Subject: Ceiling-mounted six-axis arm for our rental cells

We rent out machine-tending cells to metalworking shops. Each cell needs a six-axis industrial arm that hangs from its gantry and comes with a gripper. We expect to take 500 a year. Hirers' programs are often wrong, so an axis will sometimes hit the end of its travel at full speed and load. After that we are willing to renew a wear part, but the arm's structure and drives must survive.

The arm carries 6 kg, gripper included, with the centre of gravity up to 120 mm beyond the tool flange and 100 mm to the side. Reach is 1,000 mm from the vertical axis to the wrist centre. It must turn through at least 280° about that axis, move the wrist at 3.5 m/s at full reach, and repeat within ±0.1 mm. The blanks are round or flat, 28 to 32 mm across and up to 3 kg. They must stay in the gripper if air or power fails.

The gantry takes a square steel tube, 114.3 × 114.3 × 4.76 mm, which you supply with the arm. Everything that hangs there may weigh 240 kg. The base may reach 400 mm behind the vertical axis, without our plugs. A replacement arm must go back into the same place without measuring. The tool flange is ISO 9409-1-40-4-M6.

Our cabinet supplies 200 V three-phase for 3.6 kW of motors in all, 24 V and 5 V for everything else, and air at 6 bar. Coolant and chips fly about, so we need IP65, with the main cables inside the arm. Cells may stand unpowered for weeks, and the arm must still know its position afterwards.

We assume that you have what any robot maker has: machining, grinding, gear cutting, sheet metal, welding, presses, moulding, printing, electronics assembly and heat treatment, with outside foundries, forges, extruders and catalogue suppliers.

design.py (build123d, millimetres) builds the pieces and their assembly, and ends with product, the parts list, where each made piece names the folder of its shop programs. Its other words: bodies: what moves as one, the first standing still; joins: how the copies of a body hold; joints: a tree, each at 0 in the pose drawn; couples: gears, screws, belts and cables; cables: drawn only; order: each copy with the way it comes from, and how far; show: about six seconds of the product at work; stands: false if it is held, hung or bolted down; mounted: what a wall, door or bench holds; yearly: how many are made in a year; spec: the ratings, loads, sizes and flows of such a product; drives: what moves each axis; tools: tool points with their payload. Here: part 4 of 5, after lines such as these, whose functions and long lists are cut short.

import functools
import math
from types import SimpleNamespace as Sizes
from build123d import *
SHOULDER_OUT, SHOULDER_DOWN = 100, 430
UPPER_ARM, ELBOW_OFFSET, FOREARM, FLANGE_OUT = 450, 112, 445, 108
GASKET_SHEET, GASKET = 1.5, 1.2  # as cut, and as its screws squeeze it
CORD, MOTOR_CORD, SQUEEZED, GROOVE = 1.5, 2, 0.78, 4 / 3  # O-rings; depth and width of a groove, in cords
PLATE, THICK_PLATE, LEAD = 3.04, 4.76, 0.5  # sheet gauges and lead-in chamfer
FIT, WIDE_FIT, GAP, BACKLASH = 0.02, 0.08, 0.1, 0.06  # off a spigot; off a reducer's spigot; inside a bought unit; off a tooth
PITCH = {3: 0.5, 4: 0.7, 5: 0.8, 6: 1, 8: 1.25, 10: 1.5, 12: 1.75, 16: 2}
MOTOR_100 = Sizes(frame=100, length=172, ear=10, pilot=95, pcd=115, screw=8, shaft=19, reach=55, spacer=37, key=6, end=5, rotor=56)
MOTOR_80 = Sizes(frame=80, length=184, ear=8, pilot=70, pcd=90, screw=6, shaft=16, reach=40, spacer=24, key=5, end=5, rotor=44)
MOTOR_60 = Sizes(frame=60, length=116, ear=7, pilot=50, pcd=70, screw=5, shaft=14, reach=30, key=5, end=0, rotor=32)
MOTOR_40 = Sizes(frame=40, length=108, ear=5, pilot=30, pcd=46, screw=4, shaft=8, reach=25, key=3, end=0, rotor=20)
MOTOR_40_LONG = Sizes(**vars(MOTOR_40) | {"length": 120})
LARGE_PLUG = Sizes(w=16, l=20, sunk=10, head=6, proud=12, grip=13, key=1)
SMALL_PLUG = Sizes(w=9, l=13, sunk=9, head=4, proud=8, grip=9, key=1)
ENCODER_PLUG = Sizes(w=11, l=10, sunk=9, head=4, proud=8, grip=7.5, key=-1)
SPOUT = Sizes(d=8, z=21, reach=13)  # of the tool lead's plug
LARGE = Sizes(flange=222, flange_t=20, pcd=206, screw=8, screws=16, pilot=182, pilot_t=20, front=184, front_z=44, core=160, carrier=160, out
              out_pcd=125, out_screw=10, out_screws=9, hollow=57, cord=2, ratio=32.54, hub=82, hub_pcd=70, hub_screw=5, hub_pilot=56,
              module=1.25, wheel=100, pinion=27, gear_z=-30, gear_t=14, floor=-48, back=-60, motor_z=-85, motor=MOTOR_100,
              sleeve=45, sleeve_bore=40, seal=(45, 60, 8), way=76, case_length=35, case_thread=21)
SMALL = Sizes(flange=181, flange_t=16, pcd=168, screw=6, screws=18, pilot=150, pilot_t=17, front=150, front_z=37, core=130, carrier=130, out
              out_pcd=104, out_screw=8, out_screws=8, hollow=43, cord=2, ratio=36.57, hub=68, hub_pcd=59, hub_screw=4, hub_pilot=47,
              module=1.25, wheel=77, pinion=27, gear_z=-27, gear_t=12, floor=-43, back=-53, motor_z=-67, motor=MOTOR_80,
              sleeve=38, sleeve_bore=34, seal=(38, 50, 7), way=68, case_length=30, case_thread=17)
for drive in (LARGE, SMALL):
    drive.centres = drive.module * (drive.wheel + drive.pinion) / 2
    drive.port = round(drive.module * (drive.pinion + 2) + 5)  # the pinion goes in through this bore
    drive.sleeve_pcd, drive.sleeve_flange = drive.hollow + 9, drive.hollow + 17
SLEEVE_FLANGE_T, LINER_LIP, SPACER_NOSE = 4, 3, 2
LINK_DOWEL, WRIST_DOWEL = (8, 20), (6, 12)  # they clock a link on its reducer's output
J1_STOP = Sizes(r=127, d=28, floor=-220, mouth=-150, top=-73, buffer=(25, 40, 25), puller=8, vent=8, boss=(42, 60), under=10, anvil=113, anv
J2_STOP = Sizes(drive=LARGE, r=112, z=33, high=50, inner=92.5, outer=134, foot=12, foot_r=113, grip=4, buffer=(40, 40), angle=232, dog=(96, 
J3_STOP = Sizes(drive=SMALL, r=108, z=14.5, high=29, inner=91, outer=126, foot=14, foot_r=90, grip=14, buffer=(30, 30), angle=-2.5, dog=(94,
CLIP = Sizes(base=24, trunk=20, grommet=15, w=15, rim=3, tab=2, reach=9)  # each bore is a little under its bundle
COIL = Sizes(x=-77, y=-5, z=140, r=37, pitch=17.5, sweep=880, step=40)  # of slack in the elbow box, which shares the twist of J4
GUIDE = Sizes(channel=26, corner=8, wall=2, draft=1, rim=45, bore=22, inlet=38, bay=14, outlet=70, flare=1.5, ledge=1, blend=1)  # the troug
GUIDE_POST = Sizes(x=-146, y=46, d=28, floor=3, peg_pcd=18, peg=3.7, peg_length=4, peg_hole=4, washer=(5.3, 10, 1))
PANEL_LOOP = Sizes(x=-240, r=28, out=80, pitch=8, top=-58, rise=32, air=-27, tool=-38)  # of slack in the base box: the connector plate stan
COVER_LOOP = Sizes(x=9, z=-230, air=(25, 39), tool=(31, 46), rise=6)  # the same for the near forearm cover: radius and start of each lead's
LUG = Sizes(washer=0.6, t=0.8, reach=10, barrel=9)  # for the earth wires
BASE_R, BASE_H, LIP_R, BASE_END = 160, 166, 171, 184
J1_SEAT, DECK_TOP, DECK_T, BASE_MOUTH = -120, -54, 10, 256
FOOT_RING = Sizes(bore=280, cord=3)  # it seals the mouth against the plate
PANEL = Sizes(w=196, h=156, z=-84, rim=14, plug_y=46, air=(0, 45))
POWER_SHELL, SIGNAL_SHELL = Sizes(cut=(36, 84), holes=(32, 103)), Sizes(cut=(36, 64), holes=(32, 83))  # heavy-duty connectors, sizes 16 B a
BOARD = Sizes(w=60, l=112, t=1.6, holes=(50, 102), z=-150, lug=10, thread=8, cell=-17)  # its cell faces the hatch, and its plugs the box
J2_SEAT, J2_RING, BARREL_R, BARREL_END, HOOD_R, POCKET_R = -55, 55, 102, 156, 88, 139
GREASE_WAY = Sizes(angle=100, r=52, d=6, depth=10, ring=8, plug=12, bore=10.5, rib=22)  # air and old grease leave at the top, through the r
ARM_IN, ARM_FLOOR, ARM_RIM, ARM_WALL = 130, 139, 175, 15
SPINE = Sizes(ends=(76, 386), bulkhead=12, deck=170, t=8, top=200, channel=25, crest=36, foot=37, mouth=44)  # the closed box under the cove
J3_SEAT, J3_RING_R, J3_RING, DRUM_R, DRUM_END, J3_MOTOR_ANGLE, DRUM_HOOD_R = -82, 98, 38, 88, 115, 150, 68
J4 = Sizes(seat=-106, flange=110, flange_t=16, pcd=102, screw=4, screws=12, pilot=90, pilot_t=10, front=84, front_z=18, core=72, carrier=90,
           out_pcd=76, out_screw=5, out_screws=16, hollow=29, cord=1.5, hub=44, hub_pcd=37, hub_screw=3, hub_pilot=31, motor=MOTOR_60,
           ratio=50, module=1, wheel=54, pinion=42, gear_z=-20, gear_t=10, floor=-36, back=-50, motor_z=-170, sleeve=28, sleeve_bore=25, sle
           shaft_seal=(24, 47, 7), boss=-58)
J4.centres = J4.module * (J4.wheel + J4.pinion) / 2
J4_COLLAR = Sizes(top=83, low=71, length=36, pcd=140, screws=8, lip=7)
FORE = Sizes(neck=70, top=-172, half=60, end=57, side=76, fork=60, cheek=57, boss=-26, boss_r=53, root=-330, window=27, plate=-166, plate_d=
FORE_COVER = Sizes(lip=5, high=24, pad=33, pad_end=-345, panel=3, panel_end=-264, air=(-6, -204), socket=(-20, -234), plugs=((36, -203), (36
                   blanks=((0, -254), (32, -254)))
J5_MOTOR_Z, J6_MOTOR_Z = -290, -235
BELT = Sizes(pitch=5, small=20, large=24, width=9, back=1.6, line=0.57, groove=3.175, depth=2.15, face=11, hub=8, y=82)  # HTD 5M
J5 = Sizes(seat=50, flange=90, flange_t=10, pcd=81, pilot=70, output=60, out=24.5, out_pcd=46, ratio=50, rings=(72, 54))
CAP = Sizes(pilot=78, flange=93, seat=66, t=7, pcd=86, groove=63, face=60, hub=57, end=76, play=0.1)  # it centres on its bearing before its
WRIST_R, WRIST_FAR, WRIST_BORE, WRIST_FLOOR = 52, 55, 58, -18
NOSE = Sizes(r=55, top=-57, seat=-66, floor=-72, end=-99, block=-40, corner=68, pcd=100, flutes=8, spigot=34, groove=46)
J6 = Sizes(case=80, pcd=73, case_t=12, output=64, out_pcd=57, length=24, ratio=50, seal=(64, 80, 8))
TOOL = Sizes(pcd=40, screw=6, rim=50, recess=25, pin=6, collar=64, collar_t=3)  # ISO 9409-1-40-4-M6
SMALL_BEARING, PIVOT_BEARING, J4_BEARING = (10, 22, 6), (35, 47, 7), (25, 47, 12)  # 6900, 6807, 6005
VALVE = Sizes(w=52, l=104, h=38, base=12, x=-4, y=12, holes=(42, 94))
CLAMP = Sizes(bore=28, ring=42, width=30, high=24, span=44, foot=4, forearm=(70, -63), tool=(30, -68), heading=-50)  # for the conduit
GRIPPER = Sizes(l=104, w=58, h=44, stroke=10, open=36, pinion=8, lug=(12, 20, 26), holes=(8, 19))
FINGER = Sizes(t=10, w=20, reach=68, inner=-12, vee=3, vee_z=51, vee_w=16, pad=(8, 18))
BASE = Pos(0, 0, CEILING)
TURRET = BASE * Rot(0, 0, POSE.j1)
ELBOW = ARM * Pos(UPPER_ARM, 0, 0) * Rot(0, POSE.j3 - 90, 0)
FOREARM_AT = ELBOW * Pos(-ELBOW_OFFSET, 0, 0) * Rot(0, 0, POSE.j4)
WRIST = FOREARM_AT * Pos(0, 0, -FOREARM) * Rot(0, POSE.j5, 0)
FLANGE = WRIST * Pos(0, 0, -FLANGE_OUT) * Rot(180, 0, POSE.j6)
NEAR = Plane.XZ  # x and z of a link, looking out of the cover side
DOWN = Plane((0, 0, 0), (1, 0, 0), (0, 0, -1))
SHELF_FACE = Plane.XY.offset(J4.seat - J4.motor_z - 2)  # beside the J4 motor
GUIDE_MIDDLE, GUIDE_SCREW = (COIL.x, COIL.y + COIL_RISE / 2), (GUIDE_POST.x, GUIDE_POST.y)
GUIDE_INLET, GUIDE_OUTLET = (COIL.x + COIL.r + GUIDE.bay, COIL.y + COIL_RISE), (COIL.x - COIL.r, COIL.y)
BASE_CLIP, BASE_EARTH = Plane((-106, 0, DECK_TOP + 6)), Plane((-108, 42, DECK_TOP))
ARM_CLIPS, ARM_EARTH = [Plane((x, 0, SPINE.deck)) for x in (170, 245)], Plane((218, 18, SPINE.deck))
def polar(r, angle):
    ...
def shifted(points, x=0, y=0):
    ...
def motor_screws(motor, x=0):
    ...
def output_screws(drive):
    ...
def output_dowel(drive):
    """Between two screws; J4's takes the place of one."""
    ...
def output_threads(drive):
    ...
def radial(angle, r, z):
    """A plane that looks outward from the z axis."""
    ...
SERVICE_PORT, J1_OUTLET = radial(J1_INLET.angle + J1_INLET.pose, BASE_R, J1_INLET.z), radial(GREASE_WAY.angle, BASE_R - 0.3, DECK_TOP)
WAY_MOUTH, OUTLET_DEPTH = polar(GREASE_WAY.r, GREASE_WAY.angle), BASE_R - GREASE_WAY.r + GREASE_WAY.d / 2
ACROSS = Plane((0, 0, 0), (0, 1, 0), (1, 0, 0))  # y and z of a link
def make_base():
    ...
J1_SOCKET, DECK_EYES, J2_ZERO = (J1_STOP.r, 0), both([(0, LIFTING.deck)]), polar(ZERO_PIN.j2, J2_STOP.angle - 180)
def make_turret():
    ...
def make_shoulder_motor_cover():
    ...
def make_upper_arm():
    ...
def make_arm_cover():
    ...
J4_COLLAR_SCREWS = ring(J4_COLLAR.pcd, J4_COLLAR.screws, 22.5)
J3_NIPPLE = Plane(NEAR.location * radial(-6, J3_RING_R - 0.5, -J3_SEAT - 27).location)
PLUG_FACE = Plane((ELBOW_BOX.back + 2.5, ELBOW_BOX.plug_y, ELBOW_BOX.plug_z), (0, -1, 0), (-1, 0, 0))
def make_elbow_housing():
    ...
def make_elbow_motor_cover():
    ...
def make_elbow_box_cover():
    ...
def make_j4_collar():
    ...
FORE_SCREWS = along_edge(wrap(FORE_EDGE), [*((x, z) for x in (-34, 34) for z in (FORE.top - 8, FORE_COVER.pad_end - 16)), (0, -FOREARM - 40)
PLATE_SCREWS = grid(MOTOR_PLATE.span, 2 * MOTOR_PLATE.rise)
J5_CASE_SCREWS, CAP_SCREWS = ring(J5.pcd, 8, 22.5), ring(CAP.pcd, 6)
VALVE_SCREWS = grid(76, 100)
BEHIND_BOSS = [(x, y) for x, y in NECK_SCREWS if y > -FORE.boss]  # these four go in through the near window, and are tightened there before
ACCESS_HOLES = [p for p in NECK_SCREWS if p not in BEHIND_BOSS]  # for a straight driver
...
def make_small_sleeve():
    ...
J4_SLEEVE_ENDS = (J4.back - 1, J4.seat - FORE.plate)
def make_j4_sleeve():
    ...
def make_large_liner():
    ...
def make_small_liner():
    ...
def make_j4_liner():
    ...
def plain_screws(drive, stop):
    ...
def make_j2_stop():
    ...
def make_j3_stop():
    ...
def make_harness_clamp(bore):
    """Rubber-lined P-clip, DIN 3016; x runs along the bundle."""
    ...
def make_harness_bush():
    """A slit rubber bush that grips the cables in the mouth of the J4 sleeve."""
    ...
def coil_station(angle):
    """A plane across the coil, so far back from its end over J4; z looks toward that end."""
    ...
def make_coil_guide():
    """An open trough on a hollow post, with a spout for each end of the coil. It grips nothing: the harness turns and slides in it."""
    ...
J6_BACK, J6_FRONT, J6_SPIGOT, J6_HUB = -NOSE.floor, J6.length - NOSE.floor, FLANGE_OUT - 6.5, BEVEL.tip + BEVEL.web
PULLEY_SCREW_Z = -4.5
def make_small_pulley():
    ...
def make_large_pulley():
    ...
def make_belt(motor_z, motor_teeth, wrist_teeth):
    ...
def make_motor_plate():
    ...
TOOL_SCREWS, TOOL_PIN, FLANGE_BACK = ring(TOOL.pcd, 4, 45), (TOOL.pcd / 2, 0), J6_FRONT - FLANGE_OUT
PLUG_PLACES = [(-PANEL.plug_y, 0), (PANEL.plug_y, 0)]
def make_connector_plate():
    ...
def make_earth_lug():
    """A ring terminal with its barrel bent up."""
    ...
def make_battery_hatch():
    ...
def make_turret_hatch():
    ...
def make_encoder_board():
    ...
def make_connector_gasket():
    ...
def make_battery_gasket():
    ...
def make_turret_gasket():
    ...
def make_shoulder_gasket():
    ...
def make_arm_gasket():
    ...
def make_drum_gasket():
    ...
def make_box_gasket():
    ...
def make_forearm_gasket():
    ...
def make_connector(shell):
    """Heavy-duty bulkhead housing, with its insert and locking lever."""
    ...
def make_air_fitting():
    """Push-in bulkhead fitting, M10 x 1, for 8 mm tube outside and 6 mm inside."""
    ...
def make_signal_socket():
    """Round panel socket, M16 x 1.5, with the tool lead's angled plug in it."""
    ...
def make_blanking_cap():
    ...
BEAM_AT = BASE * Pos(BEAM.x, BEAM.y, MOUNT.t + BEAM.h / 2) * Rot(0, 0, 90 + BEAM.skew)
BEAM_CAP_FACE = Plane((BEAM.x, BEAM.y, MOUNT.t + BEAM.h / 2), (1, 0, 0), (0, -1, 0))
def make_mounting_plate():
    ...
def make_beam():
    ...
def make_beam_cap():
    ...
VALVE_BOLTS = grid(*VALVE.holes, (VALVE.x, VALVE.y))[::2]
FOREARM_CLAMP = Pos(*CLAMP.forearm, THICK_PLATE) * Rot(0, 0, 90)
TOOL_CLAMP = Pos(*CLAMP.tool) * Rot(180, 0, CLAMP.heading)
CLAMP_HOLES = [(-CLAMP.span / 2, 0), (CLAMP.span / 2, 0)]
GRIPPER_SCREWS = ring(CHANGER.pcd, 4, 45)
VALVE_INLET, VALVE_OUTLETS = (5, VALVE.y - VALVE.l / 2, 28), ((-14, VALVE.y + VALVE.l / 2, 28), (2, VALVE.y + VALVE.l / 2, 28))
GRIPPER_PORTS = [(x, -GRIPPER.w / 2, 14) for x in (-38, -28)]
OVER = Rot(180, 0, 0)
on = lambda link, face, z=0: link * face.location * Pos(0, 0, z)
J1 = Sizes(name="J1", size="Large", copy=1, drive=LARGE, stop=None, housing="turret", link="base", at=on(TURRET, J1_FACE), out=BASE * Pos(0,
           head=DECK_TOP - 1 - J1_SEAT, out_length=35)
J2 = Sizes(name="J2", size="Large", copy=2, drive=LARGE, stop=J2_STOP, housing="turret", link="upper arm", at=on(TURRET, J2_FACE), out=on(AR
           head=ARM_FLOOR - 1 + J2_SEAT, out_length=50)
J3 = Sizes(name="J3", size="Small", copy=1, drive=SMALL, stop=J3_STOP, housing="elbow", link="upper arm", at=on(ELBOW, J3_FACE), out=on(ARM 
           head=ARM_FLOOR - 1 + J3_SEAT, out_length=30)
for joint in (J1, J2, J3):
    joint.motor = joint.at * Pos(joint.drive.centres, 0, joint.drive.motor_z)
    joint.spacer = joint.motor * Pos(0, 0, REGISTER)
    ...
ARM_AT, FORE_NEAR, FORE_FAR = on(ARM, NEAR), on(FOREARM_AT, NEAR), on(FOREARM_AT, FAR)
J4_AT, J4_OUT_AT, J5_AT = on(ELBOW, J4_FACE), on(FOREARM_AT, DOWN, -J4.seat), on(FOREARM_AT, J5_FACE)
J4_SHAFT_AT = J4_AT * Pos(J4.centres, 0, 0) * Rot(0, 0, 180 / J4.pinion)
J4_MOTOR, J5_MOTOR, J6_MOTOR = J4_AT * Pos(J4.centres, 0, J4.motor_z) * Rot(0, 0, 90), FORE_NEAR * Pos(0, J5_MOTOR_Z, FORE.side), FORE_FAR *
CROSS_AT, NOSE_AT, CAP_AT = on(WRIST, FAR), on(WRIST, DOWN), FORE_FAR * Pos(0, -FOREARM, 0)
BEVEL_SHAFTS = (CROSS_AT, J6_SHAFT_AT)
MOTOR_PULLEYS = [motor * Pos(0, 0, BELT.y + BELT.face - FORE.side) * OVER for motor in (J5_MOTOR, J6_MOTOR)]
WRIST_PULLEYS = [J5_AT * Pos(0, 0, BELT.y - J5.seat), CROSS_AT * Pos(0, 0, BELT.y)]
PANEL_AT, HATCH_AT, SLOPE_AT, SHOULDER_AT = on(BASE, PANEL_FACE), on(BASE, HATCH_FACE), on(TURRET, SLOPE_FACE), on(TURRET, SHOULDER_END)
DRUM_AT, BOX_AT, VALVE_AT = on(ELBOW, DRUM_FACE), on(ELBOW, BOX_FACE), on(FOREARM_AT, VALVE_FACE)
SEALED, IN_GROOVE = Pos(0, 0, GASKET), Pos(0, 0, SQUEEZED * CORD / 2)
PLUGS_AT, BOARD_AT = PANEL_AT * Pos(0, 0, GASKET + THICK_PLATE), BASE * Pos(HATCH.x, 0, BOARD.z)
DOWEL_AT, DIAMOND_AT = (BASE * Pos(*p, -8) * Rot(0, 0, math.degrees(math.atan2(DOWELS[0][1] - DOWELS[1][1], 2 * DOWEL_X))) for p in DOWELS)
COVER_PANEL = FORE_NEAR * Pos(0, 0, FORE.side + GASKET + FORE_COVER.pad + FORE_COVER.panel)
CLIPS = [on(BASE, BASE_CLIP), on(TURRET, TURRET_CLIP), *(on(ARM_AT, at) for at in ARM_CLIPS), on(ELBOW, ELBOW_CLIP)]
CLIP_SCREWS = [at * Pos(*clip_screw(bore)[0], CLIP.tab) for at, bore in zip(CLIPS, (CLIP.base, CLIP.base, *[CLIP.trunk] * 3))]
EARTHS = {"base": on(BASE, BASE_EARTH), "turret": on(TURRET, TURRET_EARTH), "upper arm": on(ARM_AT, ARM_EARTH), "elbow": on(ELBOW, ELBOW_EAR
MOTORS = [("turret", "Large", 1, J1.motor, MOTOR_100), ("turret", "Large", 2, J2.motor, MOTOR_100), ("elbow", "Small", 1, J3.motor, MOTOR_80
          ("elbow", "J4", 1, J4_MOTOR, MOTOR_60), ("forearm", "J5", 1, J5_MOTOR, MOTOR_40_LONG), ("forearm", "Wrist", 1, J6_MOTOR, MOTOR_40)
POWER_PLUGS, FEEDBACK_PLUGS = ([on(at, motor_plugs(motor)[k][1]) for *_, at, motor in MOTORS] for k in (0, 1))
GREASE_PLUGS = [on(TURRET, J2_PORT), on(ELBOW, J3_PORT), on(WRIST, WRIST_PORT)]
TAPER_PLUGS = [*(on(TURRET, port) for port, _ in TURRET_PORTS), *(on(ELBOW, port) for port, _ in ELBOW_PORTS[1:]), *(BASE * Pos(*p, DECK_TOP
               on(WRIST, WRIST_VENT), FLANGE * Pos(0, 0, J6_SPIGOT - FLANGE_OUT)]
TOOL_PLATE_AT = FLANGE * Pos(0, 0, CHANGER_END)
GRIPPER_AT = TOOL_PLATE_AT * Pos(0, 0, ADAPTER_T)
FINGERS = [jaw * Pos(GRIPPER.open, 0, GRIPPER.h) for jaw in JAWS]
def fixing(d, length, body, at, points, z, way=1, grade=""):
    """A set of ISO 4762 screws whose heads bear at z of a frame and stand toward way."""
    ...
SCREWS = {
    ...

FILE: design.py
    "J4 collar screw": fixing(5, 16, "elbow", J4_AT, J4_COLLAR_SCREWS, J4_COLLAR.lip),
    "J4 output screw": fixing(5, 30, "forearm", J4_OUT_AT, ACCESS_HOLES + BEHIND_BOSS, J4.seat - FORE.plate, grade="12.9"),
    "J5 case screw": fixing(4, 16, "forearm", J5_AT, J5_CASE_SCREWS, J5.flange_t),
    "J5 output screw": fixing(5, 16, "wrist", on(WRIST, NEAR), J5_OUT_SCREWS, -WRIST_FLOOR, -1),
    "J5 motor screw, thread lock": fixing(4, 10, "forearm", J5_MOTOR, motor_screws(MOTOR_40), -MOTOR_40.ear, -1),
    "J6 motor screw, thread lock": fixing(4, 10, "forearm", J6_MOTOR, motor_screws(MOTOR_40), -MOTOR_40.ear, -1),
    "J5 plate screw, thread lock": fixing(4, 12, "forearm", J5_MOTOR, PLATE_SCREWS, THICK_PLATE),
    "J6 plate screw, thread lock": fixing(4, 12, "forearm", J6_MOTOR, PLATE_SCREWS, THICK_PLATE),
    "Bearing cap screw": fixing(3, 12, "forearm", CAP_AT, CAP_SCREWS, CAP.seat + CAP.t),
    "Near cover screw": fixing(4, 12, "forearm", FORE_NEAR, FORE_SCREWS, FORE.side + GASKET + FORE_COVER.lip - 0.5),
    "Far cover screw": fixing(4, 12, "forearm", FORE_FAR, FORE_SCREWS, FORE.side + GASKET + FORE_COVER.lip - 0.5),
    "Bracket screw, thread lock": fixing(5, 12, "forearm", VALVE_AT, VALVE_SCREWS, THICK_PLATE),
    "Valve screw, thread lock": fixing(4, 16, "forearm", VALVE_AT, VALVE_BOLTS, THICK_PLATE + VALVE.base),
    "Forearm clamp screw, thread lock": fixing(4, 8, "forearm", VALVE_AT * FOREARM_CLAMP, CLAMP_HOLES, CLAMP.foot),
    "Pivot screw": fixing(4, 16, "wrist", CROSS_AT, PIVOT_SCREWS, WRIST_FAR),
    "Nose screw, thread lock": fixing(4, 12, "wrist", NOSE_AT, NOSE_SCREWS, -NOSE.floor),
    "J6 case screw, thread lock": fixing(3, 16, "wrist", NOSE_AT, J6_CASE_SCREWS, J6_BACK + J6.case_t),
    "Flange screw, thread lock": fixing(3, 8, "flange", FLANGE, J6_OUT_SCREWS, FLANGE_BACK + TOOL.collar_t),
    "Changer screw": fixing(6, 20, "flange", FLANGE, TOOL_SCREWS, 12),
    "Gripper screw": fixing(6, 30, "flange", GRIPPER_AT, GRIPPER_SCREWS, 12),
    "Tool clamp screw": fixing(4, 12, "flange", TOOL_PLATE_AT * TOOL_CLAMP, CLAMP_HOLES, CLAMP.foot),
    "Front finger screw, thread lock": fixing(5, 20, "front jaw", on(FINGERS[0], ACROSS), [(0, z) for z in GRIPPER.holes], FINGER.t),
    "Rear finger screw, thread lock": fixing(5, 20, "rear jaw", on(FINGERS[1], ACROSS), [(0, z) for z in GRIPPER.holes], FINGER.t),
}
for joint in (J1, J2, J3):
    drive, name = joint.drive, joint.name
    if joint.stop:
        SCREWS[f"{name} stop screw"] = fixing(drive.screw, drive.case_length + joint.stop.grip + 1, joint.housing, joint.block, joint.stop.screws, joint.stop.grip, grade="12.9")
    SCREWS |= {
        f"{name} case screw": fixing(drive.screw, drive.case_length, joint.housing, joint.at, plain_screws(drive, joint.stop), drive.flange_t, grade="12.9"),
        f"{name} output screw": fixing(drive.out_screw, joint.out_length, joint.link, joint.out, output_screws(drive), joint.head),
        f"{name} sleeve screw": fixing(4, 12, joint.link, joint.out, sleeve_screws(drive), drive.out + SLEEVE_FLANGE_T),
        f"{name} gear screw, thread lock": fixing(drive.hub_screw, 16, f"{name} input", joint.at, hub_screws(drive), gear_recess(drive)[1], -1),
        f"{name} motor screw": fixing(drive.motor.screw, 2 * drive.motor.screw + 4, joint.housing, joint.motor, motor_screws(drive.motor), -drive.motor.ear, -1),
        f"{name} pinion screw, thread lock": fixing(5, 12, f"{name} rotor", joint.washer, [(0, 0)], PLATE),
    }


def screws(name):
    return [place * make_screw(SCREWS[name].d, SCREWS[name].length) for place in SCREWS[name].places]


def copies(piece, places):
    return [place * piece for place in places]


# Words for the product's description
WHITE, BLUE = "#e4e2d8 paint", "#1550b4 paint"
PAINTED = ("Arm cover screw", "Elbow box cover screw", "Elbow motor cover screw", "Shoulder cover screw", "Near cover screw", "Far cover screw", "Battery hatch screw", "Turret hatch screw",
           "J2 case screw", "J3 case screw", "J2 stop screw", "J3 stop screw", "J4 collar screw", "Nose screw, thread lock")  # their heads are touched in with the links' paint


def of(name, *numbers):
    return [f"{name}-{k}" for k in numbers or (1,)]


def all_of(name):
    return of(name, *range(1, len(SCREWS[name].places) + 1))


def point(at, *p):
    return [round(v, 3) for v in (at * Pos(*p)).position] if p else [round(v, 3) for v in at.position]


def heading(at, *v):
    return [round(c, 6) for c in ((at * Pos(*(v or (0, 0, 1)))).position - at.position).normalized()]


def made(names, material, finish):
    return {name: {"folder": name.lower().replace(" ", "_"), "material": material, "finish": finish} for name in names}


def tapped(points, d, z0, z1, at=Plane.XY):
    return [{"male": False, "d": d, "pitch": PITCH[d], "from": point(at.location, *p, z0), "to": point(at.location, *p, z1)} for p in points]


def stud(d, pitch, length):
    return [{"male": True, "d": d, "pitch": pitch, "from": [0, 0, 0], "to": [0, 0, -length]}]


def bought(what, grams, finish="steel", material="steel", threads=()):
    return {"bought": what, "grams": grams, "finish": finish, "material": material} | ({"threads": list(threads)} if threads else {})


def servo(name, motor, what, grams):
    end = tapped([(0, 0)], motor.end, motor.reach, motor.reach - 12) if motor.end else ()
    return {f"{name} motor stator": bought(what, round(0.55 * grams), "black paint"), f"{name} motor rotor": bought(what, round(0.22 * grams), threads=end),
            f"{name} motor brake": bought(what, round(0.18 * grams), "dark grey paint"), f"{name} motor encoder": bought(what, round(0.05 * grams), "#a01818 plastic", "PA6")}


def reducer(name, what, grams, output, hub=()):
    return {f"{name} reducer case": bought(what, round(0.42 * grams), WHITE if "cycloidal" in what else "blackened steel"), f"{name} reducer output": bought(what, round(0.5 * grams), threads=output),
            f"{name} reducer input": bought(what, round(0.08 * grams), threads=hub)}


def hollow_reducer(name, drive, what, grams):
    output = tapped(output_threads(drive), drive.out_screw, drive.out, drive.out - 2 * drive.out_screw - 4)
    output += tapped(sleeve_screws(drive), 4, drive.out, drive.out - 10) if drive is not J4 else []
    return reducer(name, what, grams, output, tapped(hub_screws(drive), drive.hub_screw, drive.gear_z, drive.gear_z + 12)) | {
        f"{name} O-ring": o_ring(o_ring_bore(drive), drive.cord), f"{name} sleeve seal": lip_seal(*drive.seal)}


def sealed_bearing(name, number, sizes, grams):
    what = f"sealed ball bearing {number}, " + " x ".join(map(str, sizes))
    return {f"{name} bearing inner ring": bought(what, round(0.3 * grams)), f"{name} bearing outer ring": bought(what, round(0.7 * grams))}


def o_ring(bore, cord=CORD):
    return {"bought": f"ORING {bore:g}x{cord:g}"}


def shaft_ring(bore):
    return o_ring(bore - 2 * CORD)


def lip_seal(shaft, outside, width, kind="DIN 3760 A", rubber="NBR"):
    return bought(f"rotary shaft seal {kind} {shaft} x {outside} x {width}", round(outside / 4), "black rubber", f"rubber {rubber}")


def motor_parts(name, k=1):
    return [f"{name} motor {part}-{k}" for part in ("stator", "brake", "encoder", "rotor")]


def reducer_parts(name, k=1):
    return [f"{name} reducer {part}-{k}" for part in ("case", "output", "input")]


def bearing(name, k=1):
    return [f"{name} bearing inner ring-{k}", f"{name} bearing outer ring-{k}"]


def earthing(k):
    return [f"{name}-{k}" for name in ("Earth lock washer", "Earth lug", "Earth screw")]


def clamping(k):
    return [["Base clamp-1", "Branch clamp-1", *of("Harness clamp", 1, 2, 3)][k - 1], f"Clamp screw, thread lock-{k}"]


def plugs(axis):
    return [f"Large motor plug-{axis}" if axis <= 3 else f"Small motor plug-{axis - 3}", f"Encoder plug-{axis}"]


def hinge(name, parent, child, at, way=(0, 0, 1), limits=None, pose=0):
    return {"name": name, "type": "hinge", "on": parent, "moves": child, "at": point(at), "axis": heading(at, *way)} | ({"range": [v - pose for v in limits]} if limits else {})


def spinner(name, parent, at):
    return hinge(name, parent, name, at)


def geared(follows, driver, ratio, follower_copy, driver_copy, **more):
    return {"follows": follows, "drive": driver, "ratio": ratio, "between": [follower_copy, driver_copy], **more}


def put(names, at, way=1, travel=60):
    return {"put": [names] if isinstance(names, str) else names, "from": heading(at, *(way if isinstance(way, tuple) else (0, 0, way))), "travel": travel}


def first(*names):
    return {"put": list(names)}


def group(name, *steps):
    return {"group": name, "steps": list(steps)}


def drive_in(name, travel=None):
    return put(all_of(name), SCREWS[name].places[0], 1, travel or SCREWS[name].length + 30)


def lead_in(names, at, *moves):
    """A way in of several straight moves, given outward in a frame."""
    return {"put": names, "path": [[round(a - b, 3) for a, b in zip(point(at, *move), point(at))] for move in moves]}


def cover_up(gasket_copy, cover_copy, screw, at, travel=60):
    return [put(gasket_copy, at, 1, travel), put(cover_copy, at, 1, travel), drive_in(screw)]


def stack(names, at, travel):
    return [put(name, at, 1, travel) for name in names]


def stretch_on(o_ring_copy):
    """An O-ring is stretched over a spigot into its groove, where grease holds it."""
    return {"put": [o_ring_copy], "in_place": "opened"}


def fit_stop(j):
    buffers = (put(f"{j.name} buffer-{k}", on(j.block, at), 1, 20) for k, at in enumerate(j.stop.seats, 1))
    return [group(f"{j.name} stop", first(f"{j.name} stop-1"), put(of(f"{j.name} stop dowel", 1, 2), j.at, -1)), put(f"@{j.name} stop", j.at, 1, 80), drive_in(f"{j.name} stop screw", 100), *buffers]


def fit_cycloid(j, washer):
    """Seal, reducer with its gear and O-ring, stop, lined sleeve, and the motor with its pinion."""
    name, size, k, at = j.name, j.size, j.copy, j.at
    return [put(f"{size} sleeve seal-{k}", at, 1, 150),
            group(f"{name} reducer", first(*reducer_parts(size, k)), put(f"{size} gear-{k}", at, -1), drive_in(f"{name} gear screw, thread lock"), put(f"{size} O-ring-{k}", at, -1)),
            put(f"@{name} reducer", at, 1, 130), drive_in(f"{name} case screw", 100), *(fit_stop(j) if j.stop else []),
            group(f"{name} sleeve", first(f"{size} sleeve-{k}"), put(f"{size} liner-{k}", at, 1, 130), stretch_on(f"{size} sleeve O-ring-{k}")), put(f"@{name} sleeve", at, 1, 150), drive_in(f"{name} sleeve screw"),
            group(f"{name} motor", first(*motor_parts(size, k)), *stack([f"{size} pinion spacer-{k}", f"{size} pinion-{k}", f"End washer-{washer}"], at, 60), drive_in(f"{name} pinion screw, thread lock")),
            put(f"{size} motor O-ring-{k}", at, -1, 320), put(f"@{name} motor", at, -1, 320), drive_in(f"{name} motor screw", 300)]


def plug_ports(*numbers):
    return [put(f"Taper plug-{k}", TAPER_PLUGS[k - 1], 1, 30) for k in numbers]


def plug_in(axis, inward=0):
    """Both plugs of a motor come past its tail; where the opening is narrow, they come in toward its axis first."""
    *_, at, motor = MOTORS[axis - 1]
    aside = [(inward, 0, 0)] if inward else []
    return [lead_in([name], at, (-size.sunk - 1, 0, 0), (0, 0, -motor.length - socket.origin.Z - size.l / 2 - 3), *aside, (0, 0, -100)) for name, (size, socket) in zip(plugs(axis), motor_plugs(motor))]


def build_bevel(name, k, housing, o_ring_copy, *seal):
    """The inner bearing is pressed into the bare pivot or nose; the shaft with its mitre gear then slides through it, and is clamped through the outer bearing."""
    at = BEVEL_SHAFTS[k - 1]
    shaft = group(f"{name} shaft", first(f"Bevel shaft-{k}"), put(f"Mitre gear-{k}", at, 1, 90), put(f"Mitre set screw, thread lock-{k}", at, (1, 0, 0), 20), put(f"Bevel shim-{2 * k - 1}", at, 1, 80))
    return group(name, first(housing), put(bearing("Bevel", 2 * k - 1), at, -1, 30), shaft, put(f"@{name} shaft", at, -1, 80),
                 *stack([f"Bearing spacer-{k}", *seal], at, 80), put(bearing("Bevel", 2 * k), at, 1, 60),
                 put(f"Bevel shim-{2 * k}", at), put(f"Bearing nut, thread lock-{k}", at), lead_in([f"Shaft key-{k}"], at, (3, 0, 0), (0, 0, 50)), stretch_on(o_ring_copy))


def fit_wrist_pulley(name, pulley_copy, screw_copy, at):
    return [group(name, first(pulley_copy), put(screw_copy, at, (1, 0, 0), 20)), put(f"@{name}", at)]


def fit_wrist_motor(name, k, at, pulley_copy):
    """The belt goes on before the motor's pulley; the plate's slots then tension it."""
    return [group(f"{name} motor", first(*motor_parts(MOTORS[3 + k][1])), put(f"Motor plate-{k}", at), drive_in(f"{name} motor screw, thread lock", 130)),
            put(f"@{name} motor", at, 1, 150), drive_in(f"{name} plate screw, thread lock"), put(f"{name} belt-1", at),
            put(pulley_copy, at), put(f"Pulley set screw, thread lock-{k}", at, (1, 0, 0), 80)]


def bevel_parts(k):
    return [f"Bevel shaft-{k}", f"Shaft key-{k}", f"Mitre gear-{k}", f"Mitre set screw, thread lock-{k}", f"Bearing spacer-{k}", f"Bearing nut, thread lock-{k}",
            *of("Bevel shim", 2 * k - 1, 2 * k), *of("Bevel bearing inner ring", 2 * k - 1, 2 * k)]


def cycloid_parts(j, washer):
    """What the joint adds to each body."""
    each = lambda *names: [f"{j.size} {name}-{j.copy}" for name in names]
    stop = [f"{j.name} stop-1", *of(f"{j.name} stop dowel", 1, 2), *of(f"{j.name} buffer", 1, 2)] if j.stop else ["J1 stop pin-1", "J1 buffer-1"]
    return [(j.housing, [*each("reducer case", "O-ring", "sleeve seal", "motor O-ring", "motor stator", "motor brake", "motor encoder"), *stop]),
            (j.link, [*each("reducer output", "sleeve", "liner", "sleeve O-ring"), f"Link dowel-{washer}"]), (f"{j.name} input", each("reducer input", "gear")),
            (f"{j.name} rotor", [*each("motor rotor", "pinion spacer", "pinion"), f"End washer-{washer}"])]


def with_drives_and_screws(bodies):
    for body, names in [*cycloid_parts(J1, 1), *cycloid_parts(J2, 2), *cycloid_parts(J3, 3), *((s.body, all_of(name)) for name, s in SCREWS.items()),
                        *((body, earthing(k)) for k, body in enumerate(EARTHS, 1)), *((motor[0], plugs(k)) for k, motor in enumerate(MOTORS, 1))]:
        bodies[body] = bodies.get(body, []) + names
    return bodies


def axis_drive(joint_name, motor, k, torque, ratio, efficiency, speed, **more):
    rated = torque * ratio * efficiency
    return {"joint": joint_name, "by": [f"{motor} motor stator-{k}", f"{motor} motor rotor-{k}"], "rated": round(rated, 1), "peak": round(3 * rated), "speed": speed, "brake": True, **more}


ACCESS_PLUGS = of("Access plug", *range(1, len(ACCESS_HOLES) + 1))
GRIPPER_NAME = "rack and pinion parallel gripper cylinder, pneumatic, double acting, bore 32 mm, 2 x 10 mm stroke, 240 N a jaw at 6 bar, spring-closed with 150 N a jaw without air, with position sensor"
CHANGER_NAME = "manual tool changer 63 mm, with clamping lever"


# Harness
def stop_at(body, at, place, way=None):
    return [body, point(at, *place), *([heading(at, *way)] if way else [])]


def start(at, place, way=1):
    return stop_at("base", at, place, (0, 0, way))


def lead(d, finish, through):
    return {"d": d, "finish": finish, "through": through}


INSERT_END, PLUG_HEIGHT, BUNDLE_LIFT, BEND = GASKET + THICK_PLATE - 18, BOARD.t + 7, CLIP.trunk / 2 + CLIP.rim, 44
TRUNK_PLUG, ENCODER_PLUGS = (0, 0), [(17, y) for y in range(-35, 36, 14)]
TRAY, OVER_DECK = SPINE.deck + BUNDLE_LIFT, BASE_CLIP.origin.Z + CLIP.base / 2 + CLIP.rim

TRUNK = [
    *(stop_at("base", BASE, (x, 0, OVER_DECK), (1, 0, 0)) for x in (-BASE_R - 15, BASE_CLIP.origin.X, -BEND)),
    *(stop_at("base", BASE, (0, 0, z), (0, 0, -1)) for z in (OVER_DECK - BEND, J1_SEAT + LARGE.back - 2)),
    stop_at("turret", TURRET, (4, 18, -265), (0.1, 0.4, -1)), stop_at("turret", TURRET, (12, 66, -375), (0.1, 0.3, -1)), stop_at("turret", CLIPS[1], (0, 0, CLIP.base / 2 + CLIP.rim), (-1, 0, 0)),
    stop_at("turret", TURRET, (SHOULDER_OUT, 28, -SHOULDER_DOWN), (0, -1, 0)),
    *(stop_at("upper arm", ARM_AT, (0, 0, z), (0, 0, 1)) for z in (LARGE.back - J2_SEAT + 6, TRAY - BEND)),
    *(stop_at("upper arm", ARM_AT, (x, 0, TRAY), (1, 0, 0)) for x in (BEND, *(at.origin.X for at in ARM_CLIPS), UPPER_ARM - BEND)),
    *(stop_at("upper arm", ARM_AT, (UPPER_ARM, 0, z), (0, 0, -1)) for z in (TRAY - BEND, SMALL.back - J3_SEAT - 2)),
    stop_at("elbow", ELBOW, (0, -4, 0), (0, 1, 0)), stop_at("elbow", CLIPS[4], (0, 0, BUNDLE_LIFT), (-1, 0, 0)), stop_at("elbow", ELBOW, (-8, 38, 76), (-0.8, 0, 1)),
    stop_at("elbow", ELBOW, (*GUIDE_INLET, COIL.z - GUIDE.inlet + 5), (-0.32, 0, 1)),
    *(stop_at("elbow", on(ELBOW, coil_station(angle)), (0, 0, 0), (-COIL.pitch, 0, math.tau * COIL.r)) for angle in range(COIL.sweep, -1, -COIL.step)),  # the slack coil of J4
    stop_at("elbow", ELBOW, (*GUIDE_OUTLET, COIL.z - GUIDE.outlet), (0, 0, -1)),
    stop_at("elbow", ELBOW, (-117, 0, 30), (0, 0, -1)),
    *(stop_at("forearm", J4_OUT_AT, (0, 0, z), (0, 0, 1)) for z in J4_SLEEVE_ENDS),
]
BUNDLES = {  # the cables lie close-packed: earth, air, tool, then power and encoder from J6 back to J1. Each packing holds up to that point of the trunk
    8: [(9.7, 5.4), (-3.9, 2.1), (5.7, 5.4), (-2.3, 9.6), (1.8, -9.9), (-3.4, -9.2), (3, 9.6), (-7, 6.8), (-9.8, 2.4), (-0.2, -3.8), (10, 1.4), (7.3, -4.5), (3.6, 0.8), (-7.7, -3.8), (0.7, 5.2)],  # 25.1 across
    19: [(7.1, 4.6), (-2.2, -0.5), (2.8, 1.8), (-1.5, 7.3), (-0.5, -7.7), (-5.2, -5.4), (3.7, 6.7), (-6.1, 4.3), (-7.7, -0.7), (4.8, -4.7), (7.7, 0.5)],  # 20.4
    len(TRUNK): [(6.3, 0.7), (-4.9, -0.3), (0.6, 0), (-2, 4.7), (3.7, -3.9), (-1.4, -4.9), (3.2, 4.3)],  # 15.8
}


def strand(slot, last=None):
    """One cable's way along the trunk; it keeps its place in the bundle round every bend."""
    across, before, through = Vector(0, 1, 0), Vector(1, 0, 0), []
    for k, (body, place, way) in enumerate(TRUNK[:last]):
        if before.cross(Vector(way)).length > 1e-4:
            across = across.rotate(Axis((0, 0, 0), before.cross(Vector(way))), before.get_angle(Vector(way)))
        before, (u, v) = Vector(way), BUNDLES[min(end for end in BUNDLES if end > k)][slot]
        through.append([body, [round(c, 2) for c in Vector(place) + across * u + before.cross(across) * v], way])
    return through


def power_pin(k):
    return (-8, 8)[k % 2] - PANEL.plug_y, 16 * (k // 2 - 1), INSERT_END


def bends(body, at, *places):
    return [stop_at(body, at, place, way) for place, way in places]


def to_motor(axis, reach, come, *before, apart=(0, 0, 0)):
    """The branch to a motor's power plug (0) or encoder plug (1): places on its link, then a quarter turn from the side it comes from."""
    body, *_, at, motor = MOTORS[axis - 1]
    link = {"turret": TURRET, "elbow": ELBOW, "forearm": FOREARM_AT}[body]

    def branch(k):
        size, socket = motor_plugs(motor)[k]
        plug = socket.from_local_coords((*CORD_GRIP, size.proud))
        turn_in = [stop_at(body, at, tuple(plug - Vector(reach, 0, 0) - Vector(come) * reach), come)] if reach else []
        return [*bends(body, link, *((tuple(Vector(place) + Vector(apart) * k), way) for place, way in before)), *turn_in, stop_at(body, at, tuple(plug), (1, 0, 0))]
    return branch


def panel_loop(side, z, rise=0):
    """A bight across the base box, from the connector plate to the trunk."""
    x, r, out = PANEL_LOOP.x, PANEL_LOOP.r, PANEL_LOOP.out
    return bends("base", BASE, *(((x + u, side * (out - r + v), z + rise * k / 2), (v, -side * u, rise / math.pi)) for k, (u, v) in enumerate(polar(r, a) for a in (180, 90, 0))))


def to_cover(place, depth, r, near):
    """One loose turn beside the J6 motor's tail, and out through the near window."""
    c = COVER_LOOP
    loop = (((c.x + u, c.z + v, near + c.rise * k), (v, -u, 2 * c.rise / math.pi)) for k, (u, v) in enumerate(polar(r, a) for a in (30, -45, -120)))
    return [*bends("forearm", FORE_NEAR, *loop), stop_at("forearm", COVER_PANEL, (*place, depth), (0, 0, 1))]


MOTOR_CABLES = [  # the power cable's diameter and place, the encoder cable's place, where both leave the trunk (past a clamp on the motor's own link), their branch
    (8, 13, 14, 8, to_motor(1, 42, (0, 1, 0), ((90, 98, -430), (0, 1, 0)), ((58, 130, -422), (-1, 0, 0.4)), ((26, 110, -384), (-0.2, -0.7, 0.7)), apart=(0, 0, -8))),
    (8, 11, 12, 8, to_motor(2, 36, (0, 0, -1))),
    (7, 9, 10, 19, to_motor(3, 0, None, ((29, 90, 62), (0.3, 1, -0.7)), ((37, 107, 28), (-0.2, 0.1, -1)), apart=(0, 11, 0))),
    (5.5, 7, 8, 19, to_motor(4, 20, (0, -1, 0), ((0, 2, 72), (-0.5, -1, 0.4)), ((-60, -50, 112), (-1, -0.3, 0.8)), apart=(0, 0, 7))),
    (5.5, 5, 6, None, to_motor(5, 19, (0, -1, 0), ((-36, 12, -218), (-0.3, 0, -1)))),
    (5.5, 3, 4, None, to_motor(6, 19, (0, -1, 0))),
]
AIR_SLOT, TOOL_SLOT, CORE = 1, 2, strand(0)
ENCODER_LOOP = bends("base", BASE, ((-218, -60, -116), (1, 0, 0)), ((-188, -30, -111), (0, 1, 0.1)), ((-218, 0, -106), (-1, 0, 0)))  # slack between the signal connector and the board
EARTH_LOOP = bends("base", BASE, ((-250, 62, -90), (0, 0, -1)), ((-226, 62, -128), (1, 0, 0)), ((-202, 60, -90), (0, 0, 1)))  # and between the power connector and the base's lug


def on_lug(body, way):
    return stop_at(body, EARTHS[body], (-LUG.reach, 0, LUG.washer + LUG.barrel), (0, 0, way))


EARTH_WIRES = [  # from the connector's earth contact to each link in turn
    [start(PANEL_AT, (-PANEL.plug_y, 26, INSERT_END), -1), *EARTH_LOOP, *bends("base", BASE, ((-172, 48, -32), (1, 0, 0.1)), ((-133, 44, -30), (1, 0, 0))), on_lug("base", -1)],
    [on_lug("base", 1), *bends("base", BASE, ((-132, 42, -31), (-1, 0, 0)), ((-149, 26, -30), (0, -1, 0)), ((-132, 10, OVER_DECK + 5), (1, 0, 0))), *CORE[1:8],
     *bends("turret", TURRET, ((84, 62, -462), (0.3, -0.6, -1))), on_lug("turret", -1)],
    [on_lug("turret", 1), *bends("turret", TURRET, ((93, 42, -476), (0.2, 1, 0.6)), ((97, 54, -452), (0.1, 0, 1))), *CORE[8:13],
     *bends("upper arm", ARM_AT, ((196, 15, TRAY + 9), (1, 0.3, 0))), on_lug("upper arm", -1)],
    [on_lug("upper arm", 1), *bends("upper arm", ARM_AT, ((220, 15, TRAY + 9), (1, -0.3, 0))), *CORE[13:19],
     *bends("elbow", ELBOW, ((-12, 38, 61), (-1, -0.7, 0.6)), ((-52, -44, 99), (-1, -0.5, 0.2)), ((-110, -52, 99), (-1, 0, 0))), on_lug("elbow", -1)],
    [on_lug("elbow", 1), *bends("elbow", ELBOW, ((-112, -47, 94), (1, 0.1, 0)), ((-56, -38, 96), (1, 0.5, -0.1)), ((-31, 26, 78), (0.2, 1, 0)), ((-25, 44, 95), (-0.1, 0.05, 1))), *CORE[20:],
     *bends("forearm", FORE_NEAR, ((4, -204, 42), (0.1, -0.1, 1)), ((10, -208, 84), (0, 0, 1)), ((24, -213, 99), (1, -0.3, 0))), on_lug("forearm", -1)],
]


# Hoses and leads on the forearm
def slack(*places):
    return [stop_at("forearm", FOREARM_AT, p) for p in places]


def on_valve(x, y, z, way):
    return stop_at("forearm", VALVE_AT, (x, y, z + THICK_PLATE), way)


CONDUIT_LOOP = ((114, 71, -378), (184, 78, -420), (274, 114, -466), (304, 192, -540), (236, 246, -606), (136, 218, -628), (68, 146, -624))


def conduit(aside=0, over=0):
    """From the clamp on the forearm, in a wide loop, to the clamp on the tool."""
    top, low = VALVE_AT * FOREARM_CLAMP, TOOL_PLATE_AT * TOOL_CLAMP
    loop = [stop_at("forearm", FOREARM_AT, (x + over, y + aside, z)) for x, y, z in CONDUIT_LOOP]
    return [*(stop_at("forearm", top, (x, -aside, CLAMP.high + over), (-1, 0, 0)) for x in (110, 0)), *loop,
            *(stop_at("flange", low, (x, aside, CLAMP.high + over), (1, 0, 0)) for x in (-40, CLAMP.width / 2 + 4))]


def gripper_tube(k):
    (x, y, z), step = VALVE_OUTLETS[k], 4.2 * k
    return [on_valve(x, y + 10, z, (0, 1, 0)), *slack((112, step - 30, -140), (128, step - 18, -108), (120, 35, -104 - step), (97, 66 + step, -150)), *conduit(step - 2.1),
            *(stop_at("flange", FLANGE, (px, py - step, pz)) for px, py, pz in ((62, -44, 30), (46, -62, -16), (14, -88, -40), (-14, -84, -10), (-36, -68, 58))),
            stop_at("flange", GRIPPER_AT, GRIPPER_PORTS[k], (0, 1, 0))]


AIR_HOSE = [stop_at("forearm", COVER_PANEL, (*FORE_COVER.air, 18), (0, 0, 1)), *slack((6, -160, -222), (15, -165, -263), (38, -155, -306), (64, -130, -336), (85, -95, -351), (92, -45, -352)),
            on_valve(VALVE_INLET[0], VALVE_INLET[1] - 18, VALVE_INLET[2], (0, 1, 0))]
VALVE_LEAD = [stop_at("forearm", COVER_PANEL, (*shifted([FORE_COVER.socket], -SPOUT.reach)[0], SPOUT.z), (-1, 0, 0)),
              *slack((-64, -122, -222), (-78, -92, -190), (-80, -50, -160), (-82, 40, -150), (-20, 92, -146), (70, 84, -135), (125, 22, -112), (132, -39, -116), (128, -90, -134),
                     (124, -116, -166), (130, -88, -192), (140, -42, -208)), on_valve(VALVE.x - 10, VALVE.y + 16, VALVE.h + 8, (0, 0, -1))]
SENSOR_LEAD = [on_valve(VALVE.x + 10, VALVE.y + 16, VALVE.h + 8, (0, 0, 1)),
               *slack((146, -18, -208), (148, -46, -168), (144, 12, -140), (140, 88, -159), (138, 110, -220), (140, 76, -260), (144, 38, -206), (142, 42, -126), (116, 58, -100), (96, 70, -140)),
               *conduit(0, 6), *(stop_at("flange", FLANGE, p) for p in ((66, -42, 56), (76, -48, 84), (54, -56, 108))), stop_at("flange", GRIPPER_AT, (38, -GRIPPER.w / 2, 22), (0, 1, 0))]
TIE_AT, TIE_R = FOREARM_AT * Pos(144, 41, -142) * Rot(45, 0, 0), 6.5  # it binds the spare coil of the sensor lead; its tail is left on
CABLE_TIE = [*(stop_at("forearm", TIE_AT, (*polar(TIE_R, a), 0), (*polar(1, a + 90), 0)) for a in range(0, 361, 90)), *slack((151, 88, -146), (150, 116, -182))]


if __name__ == "__main__":
    assembly = Compound(children=[
        BEAM_AT * make_beam(),  # Beam-1
        on(BASE, BEAM_CAP_FACE) * make_beam_cap(),  # Beam cap-1
        BASE * make_mounting_plate(),  # Mounting plate-1
        DOWEL_AT * make_dowel(10, 24),  # Foot dowel-1
        DIAMOND_AT * make_diamond_pin(10, 24),  # Foot diamond pin-1
        BASE * make_base(),  # Base-1
        BASE * Pos(0, 0, -SQUEEZED * FOOT_RING.cord / 2) * make_o_ring(FOOT_RING.bore, FOOT_RING.cord),  # Foot O-ring-1
        PANEL_AT * make_connector_gasket(),  # Connector gasket-1
        PANEL_AT * SEALED * make_connector_plate(),  # Connector plate-1
        PLUGS_AT * Pos(*PLUG_PLACES[0]) * make_connector(POWER_SHELL),  # Power connector-1
        PLUGS_AT * Pos(*PLUG_PLACES[1]) * make_connector(SIGNAL_SHELL),  # Signal connector-1
        *copies(make_ring(5.3, 10, LUG.washer), EARTHS.values()),  # Earth lock washer
        *copies(make_earth_lug(), [at * Pos(0, 0, LUG.washer) for at in EARTHS.values()]),  # Earth lug
        *copies(make_screw(5, 10), [at * Pos(0, 0, LUG.washer + LUG.t) for at in EARTHS.values()]),  # Earth screw
        *copies(make_air_fitting(), [PLUGS_AT * Pos(*PANEL.air), COVER_PANEL * Pos(*FORE_COVER.air)]),  # Air fitting
        HATCH_AT * make_battery_gasket(),  # Battery gasket-1
        HATCH_AT * SEALED * make_battery_hatch(),  # Battery hatch-1
        BOARD_AT * make_encoder_board(),  # Encoder board-1
        CLIPS[0] * make_harness_clamp(CLIP.base),  # Base clamp-1
        CLIPS[1] * make_harness_clamp(CLIP.base),  # Branch clamp-1
        *copies(make_harness_clamp(CLIP.trunk), CLIPS[2:]),  # Harness clamp
        *copies(make_screw(5, 10), CLIP_SCREWS),  # Clamp screw, thread lock
        on(FOREARM_AT, DOWN, -FORE.plate) * make_harness_bush(),  # Harness grommet-1
        ELBOW * make_coil_guide(),  # Coil guide-1
        on(ELBOW, SHELF_FACE) * Pos(*GUIDE_SCREW, GUIDE_POST.floor) * make_ring(*GUIDE_POST.washer),  # Coil guide washer-1
        *copies(make_motor_plug(LARGE_PLUG), POWER_PLUGS[:3]),  # Large motor plug
        *copies(make_motor_plug(SMALL_PLUG), POWER_PLUGS[3:]),  # Small motor plug
        *copies(make_motor_plug(ENCODER_PLUG), FEEDBACK_PLUGS),  # Encoder plug
        *copies(make_dowel(*LINK_DOWEL), [J1.dowel, J2.dowel, J3.dowel]),  # Link dowel
        on(BASE, SERVICE_PORT) * make_service_plug(),  # Service plug-1
        on(BASE, J1_OUTLET) * make_set_screw(GREASE_WAY.plug, 10),  # Outlet plug-1
        *copies(make_o_ring(GREASE_WAY.ring), [j.out * Pos(*WAY_MOUTH, LARGE.out) * OVER * IN_GROOVE for j in (J1, J2)]),  # Grease way O-ring
        on(ELBOW, J3_NIPPLE, 1) * make_grease_nipple(),  # Grease nipple-1
        *copies(make_plug(), GREASE_PLUGS),  # Grease plug
        *copies(make_set_screw(8, 8), TAPER_PLUGS),  # Taper plug
        TURRET * make_turret(),  # Turret-1
        SLOPE_AT * make_turret_gasket(),  # Turret gasket-1
        SLOPE_AT * SEALED * make_turret_hatch(),  # Turret hatch-1
        SHOULDER_AT * make_shoulder_gasket(),  # Shoulder gasket-1
        SHOULDER_AT * SEALED * make_shoulder_motor_cover(),  # Shoulder motor cover-1
        *copies(make_reducer_case(LARGE, J2_STOP), [J1.at, J2.at]),  # Large reducer case
        *copies(make_reducer_output(LARGE), [J1.out, J2.out]),  # Large reducer output
        *copies(make_reducer_input(LARGE), [J1.at, J2.at]),  # Large reducer input
        *copies(make_o_ring(o_ring_bore(LARGE), LARGE.cord), [J1.case_ring, J2.case_ring]),  # Large O-ring
        *copies(make_o_ring(MOTOR_100.pilot - 2 * MOTOR_CORD, MOTOR_CORD), [J1.motor_ring, J2.motor_ring]),  # Large motor O-ring
        *copies(make_shaft_ring(LARGE.hollow), [J1.sleeve_ring, J2.sleeve_ring]),  # Large sleeve O-ring
        *copies(make_large_gear(), [J1.at, J2.at]),  # Large gear
        *copies(make_large_sleeve(), [J1.out, J2.out]),  # Large sleeve
        *copies(make_large_liner(), [J1.liner, J2.liner]),  # Large liner
        *copies(make_lip_seal(*LARGE.seal), [J1.seal, J2.seal]),  # Large sleeve seal
        *copies(make_stator(MOTOR_100), [J1.motor, J2.motor]),  # Large motor stator
        *copies(make_rotor(MOTOR_100), [J1.motor, J2.motor]),  # Large motor rotor
        *copies(make_brake(MOTOR_100), [J1.motor, J2.motor]),  # Large motor brake
        *copies(make_encoder(MOTOR_100), [J1.motor, J2.motor]),  # Large motor encoder
        *copies(make_large_pinion(), [J1.pinion, J2.pinion]),  # Large pinion
        *copies(make_large_pinion_spacer(), [J1.spacer, J2.spacer]),  # Large pinion spacer
        *copies(make_end_washer(), [J1.washer, J2.washer, J3.washer]),  # End washer
        TURRET * Pos(*J1_SOCKET) * make_j1_stop_pin(),  # J1 stop pin-1
        TURRET * Pos(*J1_SOCKET, J1_STOP.top - J1_STOP.buffer[2]) * make_pin_buffer(),  # J1 buffer-1
        J2.block * make_j2_stop(),  # J2 stop-1
        *copies(make_dowel(*J2_STOP.dowel), [J2.block * Pos(*p, -J2_STOP.foot) for p in J2_STOP.pins]),  # J2 stop dowel
        *copies(make_buffer(J2_STOP), [on(J2.block, at) for at in J2_STOP.seats]),  # J2 buffer
        J3.block * make_j3_stop(),  # J3 stop-1
        *copies(make_dowel(*J3_STOP.dowel), [J3.block * Pos(*p, -J3_STOP.foot) for p in J3_STOP.pins]),  # J3 stop dowel
        *copies(make_buffer(J3_STOP), [on(J3.block, at) for at in J3_STOP.seats]),  # J3 buffer
        ARM_AT * make_upper_arm(),  # Upper arm-1
        ARM_AT * Pos(0, 0, ARM_RIM) * make_arm_gasket(),  # Arm gasket-1
        ARM_AT * Pos(0, 0, ARM_RIM) * SEALED * make_arm_cover(),  # Arm cover-1
        ELBOW * make_elbow_housing(),  # Elbow housing-1
        DRUM_AT * make_drum_gasket(),  # Drum gasket-1
        DRUM_AT * SEALED * make_elbow_motor_cover(),  # Elbow motor cover-1
        BOX_AT * make_box_gasket(),  # Box gasket-1
        BOX_AT * SEALED * make_elbow_box_cover(),  # Elbow box cover-1
        on(BOX_AT * SEALED, PLUG_FACE) * make_blanking_cap(),  # Blanking cap-1
        J3.at * make_reducer_case(SMALL, J3_STOP),  # Small reducer case-1
        J3.out * make_reducer_output(SMALL),  # Small reducer output-1
        J3.at * make_reducer_input(SMALL),  # Small reducer input-1
        J3.case_ring * make_o_ring(o_ring_bore(SMALL), SMALL.cord),  # Small O-ring-1
        J3.motor_ring * make_o_ring(MOTOR_80.pilot - 2 * MOTOR_CORD, MOTOR_CORD),  # Small motor O-ring-1
        J3.sleeve_ring * make_shaft_ring(SMALL.hollow),  # Small sleeve O-ring-1
        J3.at * make_small_gear(),  # Small gear-1
        J3.out * make_small_sleeve(),  # Small sleeve-1
        J3.liner * make_small_liner(),  # Small liner-1
        J3.seal * make_lip_seal(*SMALL.seal),  # Small sleeve seal-1
        J3.motor * make_stator(MOTOR_80),  # Small motor stator-1
        J3.motor * make_rotor(MOTOR_80),  # Small motor rotor-1
        J3.motor * make_brake(MOTOR_80),  # Small motor brake-1
        J3.motor * make_encoder(MOTOR_80),  # Small motor encoder-1
        J3.pinion * make_small_pinion(),  # Small pinion-1
        J3.spacer * make_small_pinion_spacer(),  # Small pinion spacer-1
        J4_AT * make_reducer_case(J4),  # J4 reducer case-1
        J4_OUT_AT * make_reducer_output(J4),  # J4 reducer output-1
        J4_AT * make_reducer_input(J4),  # J4 reducer input-1
        J4_AT * IN_GROOVE * make_o_ring(o_ring_bore(J4)),  # J4 O-ring-1
        J4_OUT_AT * Pos(0, 0, J4.out) * IN_GROOVE * make_o_ring(J4.ring - 2 * CORD),  # Forearm O-ring-1
        J4_AT * make_j4_gear(),  # J4 gear-1
        J4_OUT_AT * make_j4_sleeve(),  # J4 sleeve-1
        J4_OUT_AT * Pos(0, 0, J4_SLEEVE_ENDS[0]) * OVER * make_j4_liner(),  # J4 liner-1
        J4_AT * Pos(0, 0, J4.floor - 1 - J4.seal[2]) * make_lip_seal(*J4.seal),  # J4 sleeve seal-1
        J4_AT * make_j4_collar(),  # J4 collar-1
        J4_MOTOR * make_stator(MOTOR_60),  # J4 motor stator-1
        J4_SHAFT_AT * Pos(0, 0, J4.motor_z) * make_rotor(MOTOR_60),  # J4 motor rotor-1
        J4_MOTOR * make_brake(MOTOR_60),  # J4 motor brake-1
        J4_MOTOR * make_encoder(MOTOR_60),  # J4 motor encoder-1
        J4_SHAFT_AT * make_j4_pinion_shaft(),  # J4 pinion shaft-1
        *copies(make_set_screw(5, 6), [on(J4_SHAFT_AT, radial(a, (MOTOR_60.shaft - FIT) / 2 + 6, J4_SHAFT.screws)) for a in J4_SHAFT.angles]),  # J4 set screw, thread lock
        J4_SHAFT_AT * Pos(0, 0, J4_SHAFT.seat) * make_inner_ring(*J4_BEARING),  # J4 bearing inner ring-1
        J4_SHAFT_AT * Pos(0, 0, J4_SHAFT.seat) * make_outer_ring(*J4_BEARING),  # J4 bearing outer ring-1
        J4_SHAFT_AT * Pos(0, 0, J4.boss + 1) * make_lip_seal(*J4.shaft_seal),  # J4 shaft seal-1
        FOREARM_AT * make_forearm(),  # Forearm-1
        J4_OUT_AT * Pos(*output_dowel(J4), J4.out - WRIST_DOWEL[1] / 2) * make_dowel(*WRIST_DOWEL),  # Forearm dowel-1
        *copies(make_set_screw(FORE.access, 8), [on(FOREARM_AT, DOWN, -FORE.root) * Pos(*p) for p in ACCESS_HOLES]),  # Access plug
        *copies(make_forearm_gasket(), [side * Pos(0, 0, FORE.side) for side in (FORE_NEAR, FORE_FAR)]),  # Forearm gasket
        FORE_NEAR * Pos(0, 0, FORE.side) * SEALED * make_near_forearm_cover(),  # Near forearm cover-1

        FORE_FAR * Pos(0, 0, FORE.side) * SEALED * make_far_forearm_cover(),  # Far forearm cover-1
        COVER_PANEL * Pos(*FORE_COVER.socket) * make_signal_socket(),  # Signal socket-1
        *copies(make_set_screw(8, 8), [COVER_PANEL * Pos(*p) for p in FORE_COVER.plugs]),  # Spare port plug
        *copies(make_plug(), [COVER_PANEL * Pos(*p) for p in FORE_COVER.blanks]),  # Blanking plug
        *copies(make_motor_plate(), [J5_MOTOR, J6_MOTOR]),  # Motor plate
        J5_MOTOR * make_stator(MOTOR_40_LONG),  # J5 motor stator-1
        J5_MOTOR * make_rotor(MOTOR_40_LONG),  # J5 motor rotor-1
        J5_MOTOR * make_brake(MOTOR_40_LONG),  # J5 motor brake-1
        J5_MOTOR * make_encoder(MOTOR_40_LONG),  # J5 motor encoder-1
        J6_MOTOR * make_stator(MOTOR_40),  # Wrist motor stator-1
        J6_MOTOR * make_rotor(MOTOR_40),  # Wrist motor rotor-1
        J6_MOTOR * make_brake(MOTOR_40),  # Wrist motor brake-1
        J6_MOTOR * make_encoder(MOTOR_40),  # Wrist motor encoder-1
        *copies(make_small_pulley(), [MOTOR_PULLEYS[0], WRIST_PULLEYS[1]]),  # Small pulley
        *copies(make_large_pulley(), [WRIST_PULLEYS[0], MOTOR_PULLEYS[1]]),  # Large pulley
        *copies(make_set_screw(4, 5), [on(p, radial(0, key_top(MOTOR_40) + 5, PULLEY_SCREW_Z)) for p in (*MOTOR_PULLEYS, *WRIST_PULLEYS)]),  # Pulley set screw, thread lock
        FORE_NEAR * Pos(0, 0, BELT.y + 1) * make_belt(J5_MOTOR_Z, BELT.small, BELT.large),  # J5 belt-1
        FORE_FAR * Pos(0, 0, BELT.y + 1) * make_belt(J6_MOTOR_Z, BELT.large, BELT.small),  # J6 belt-1
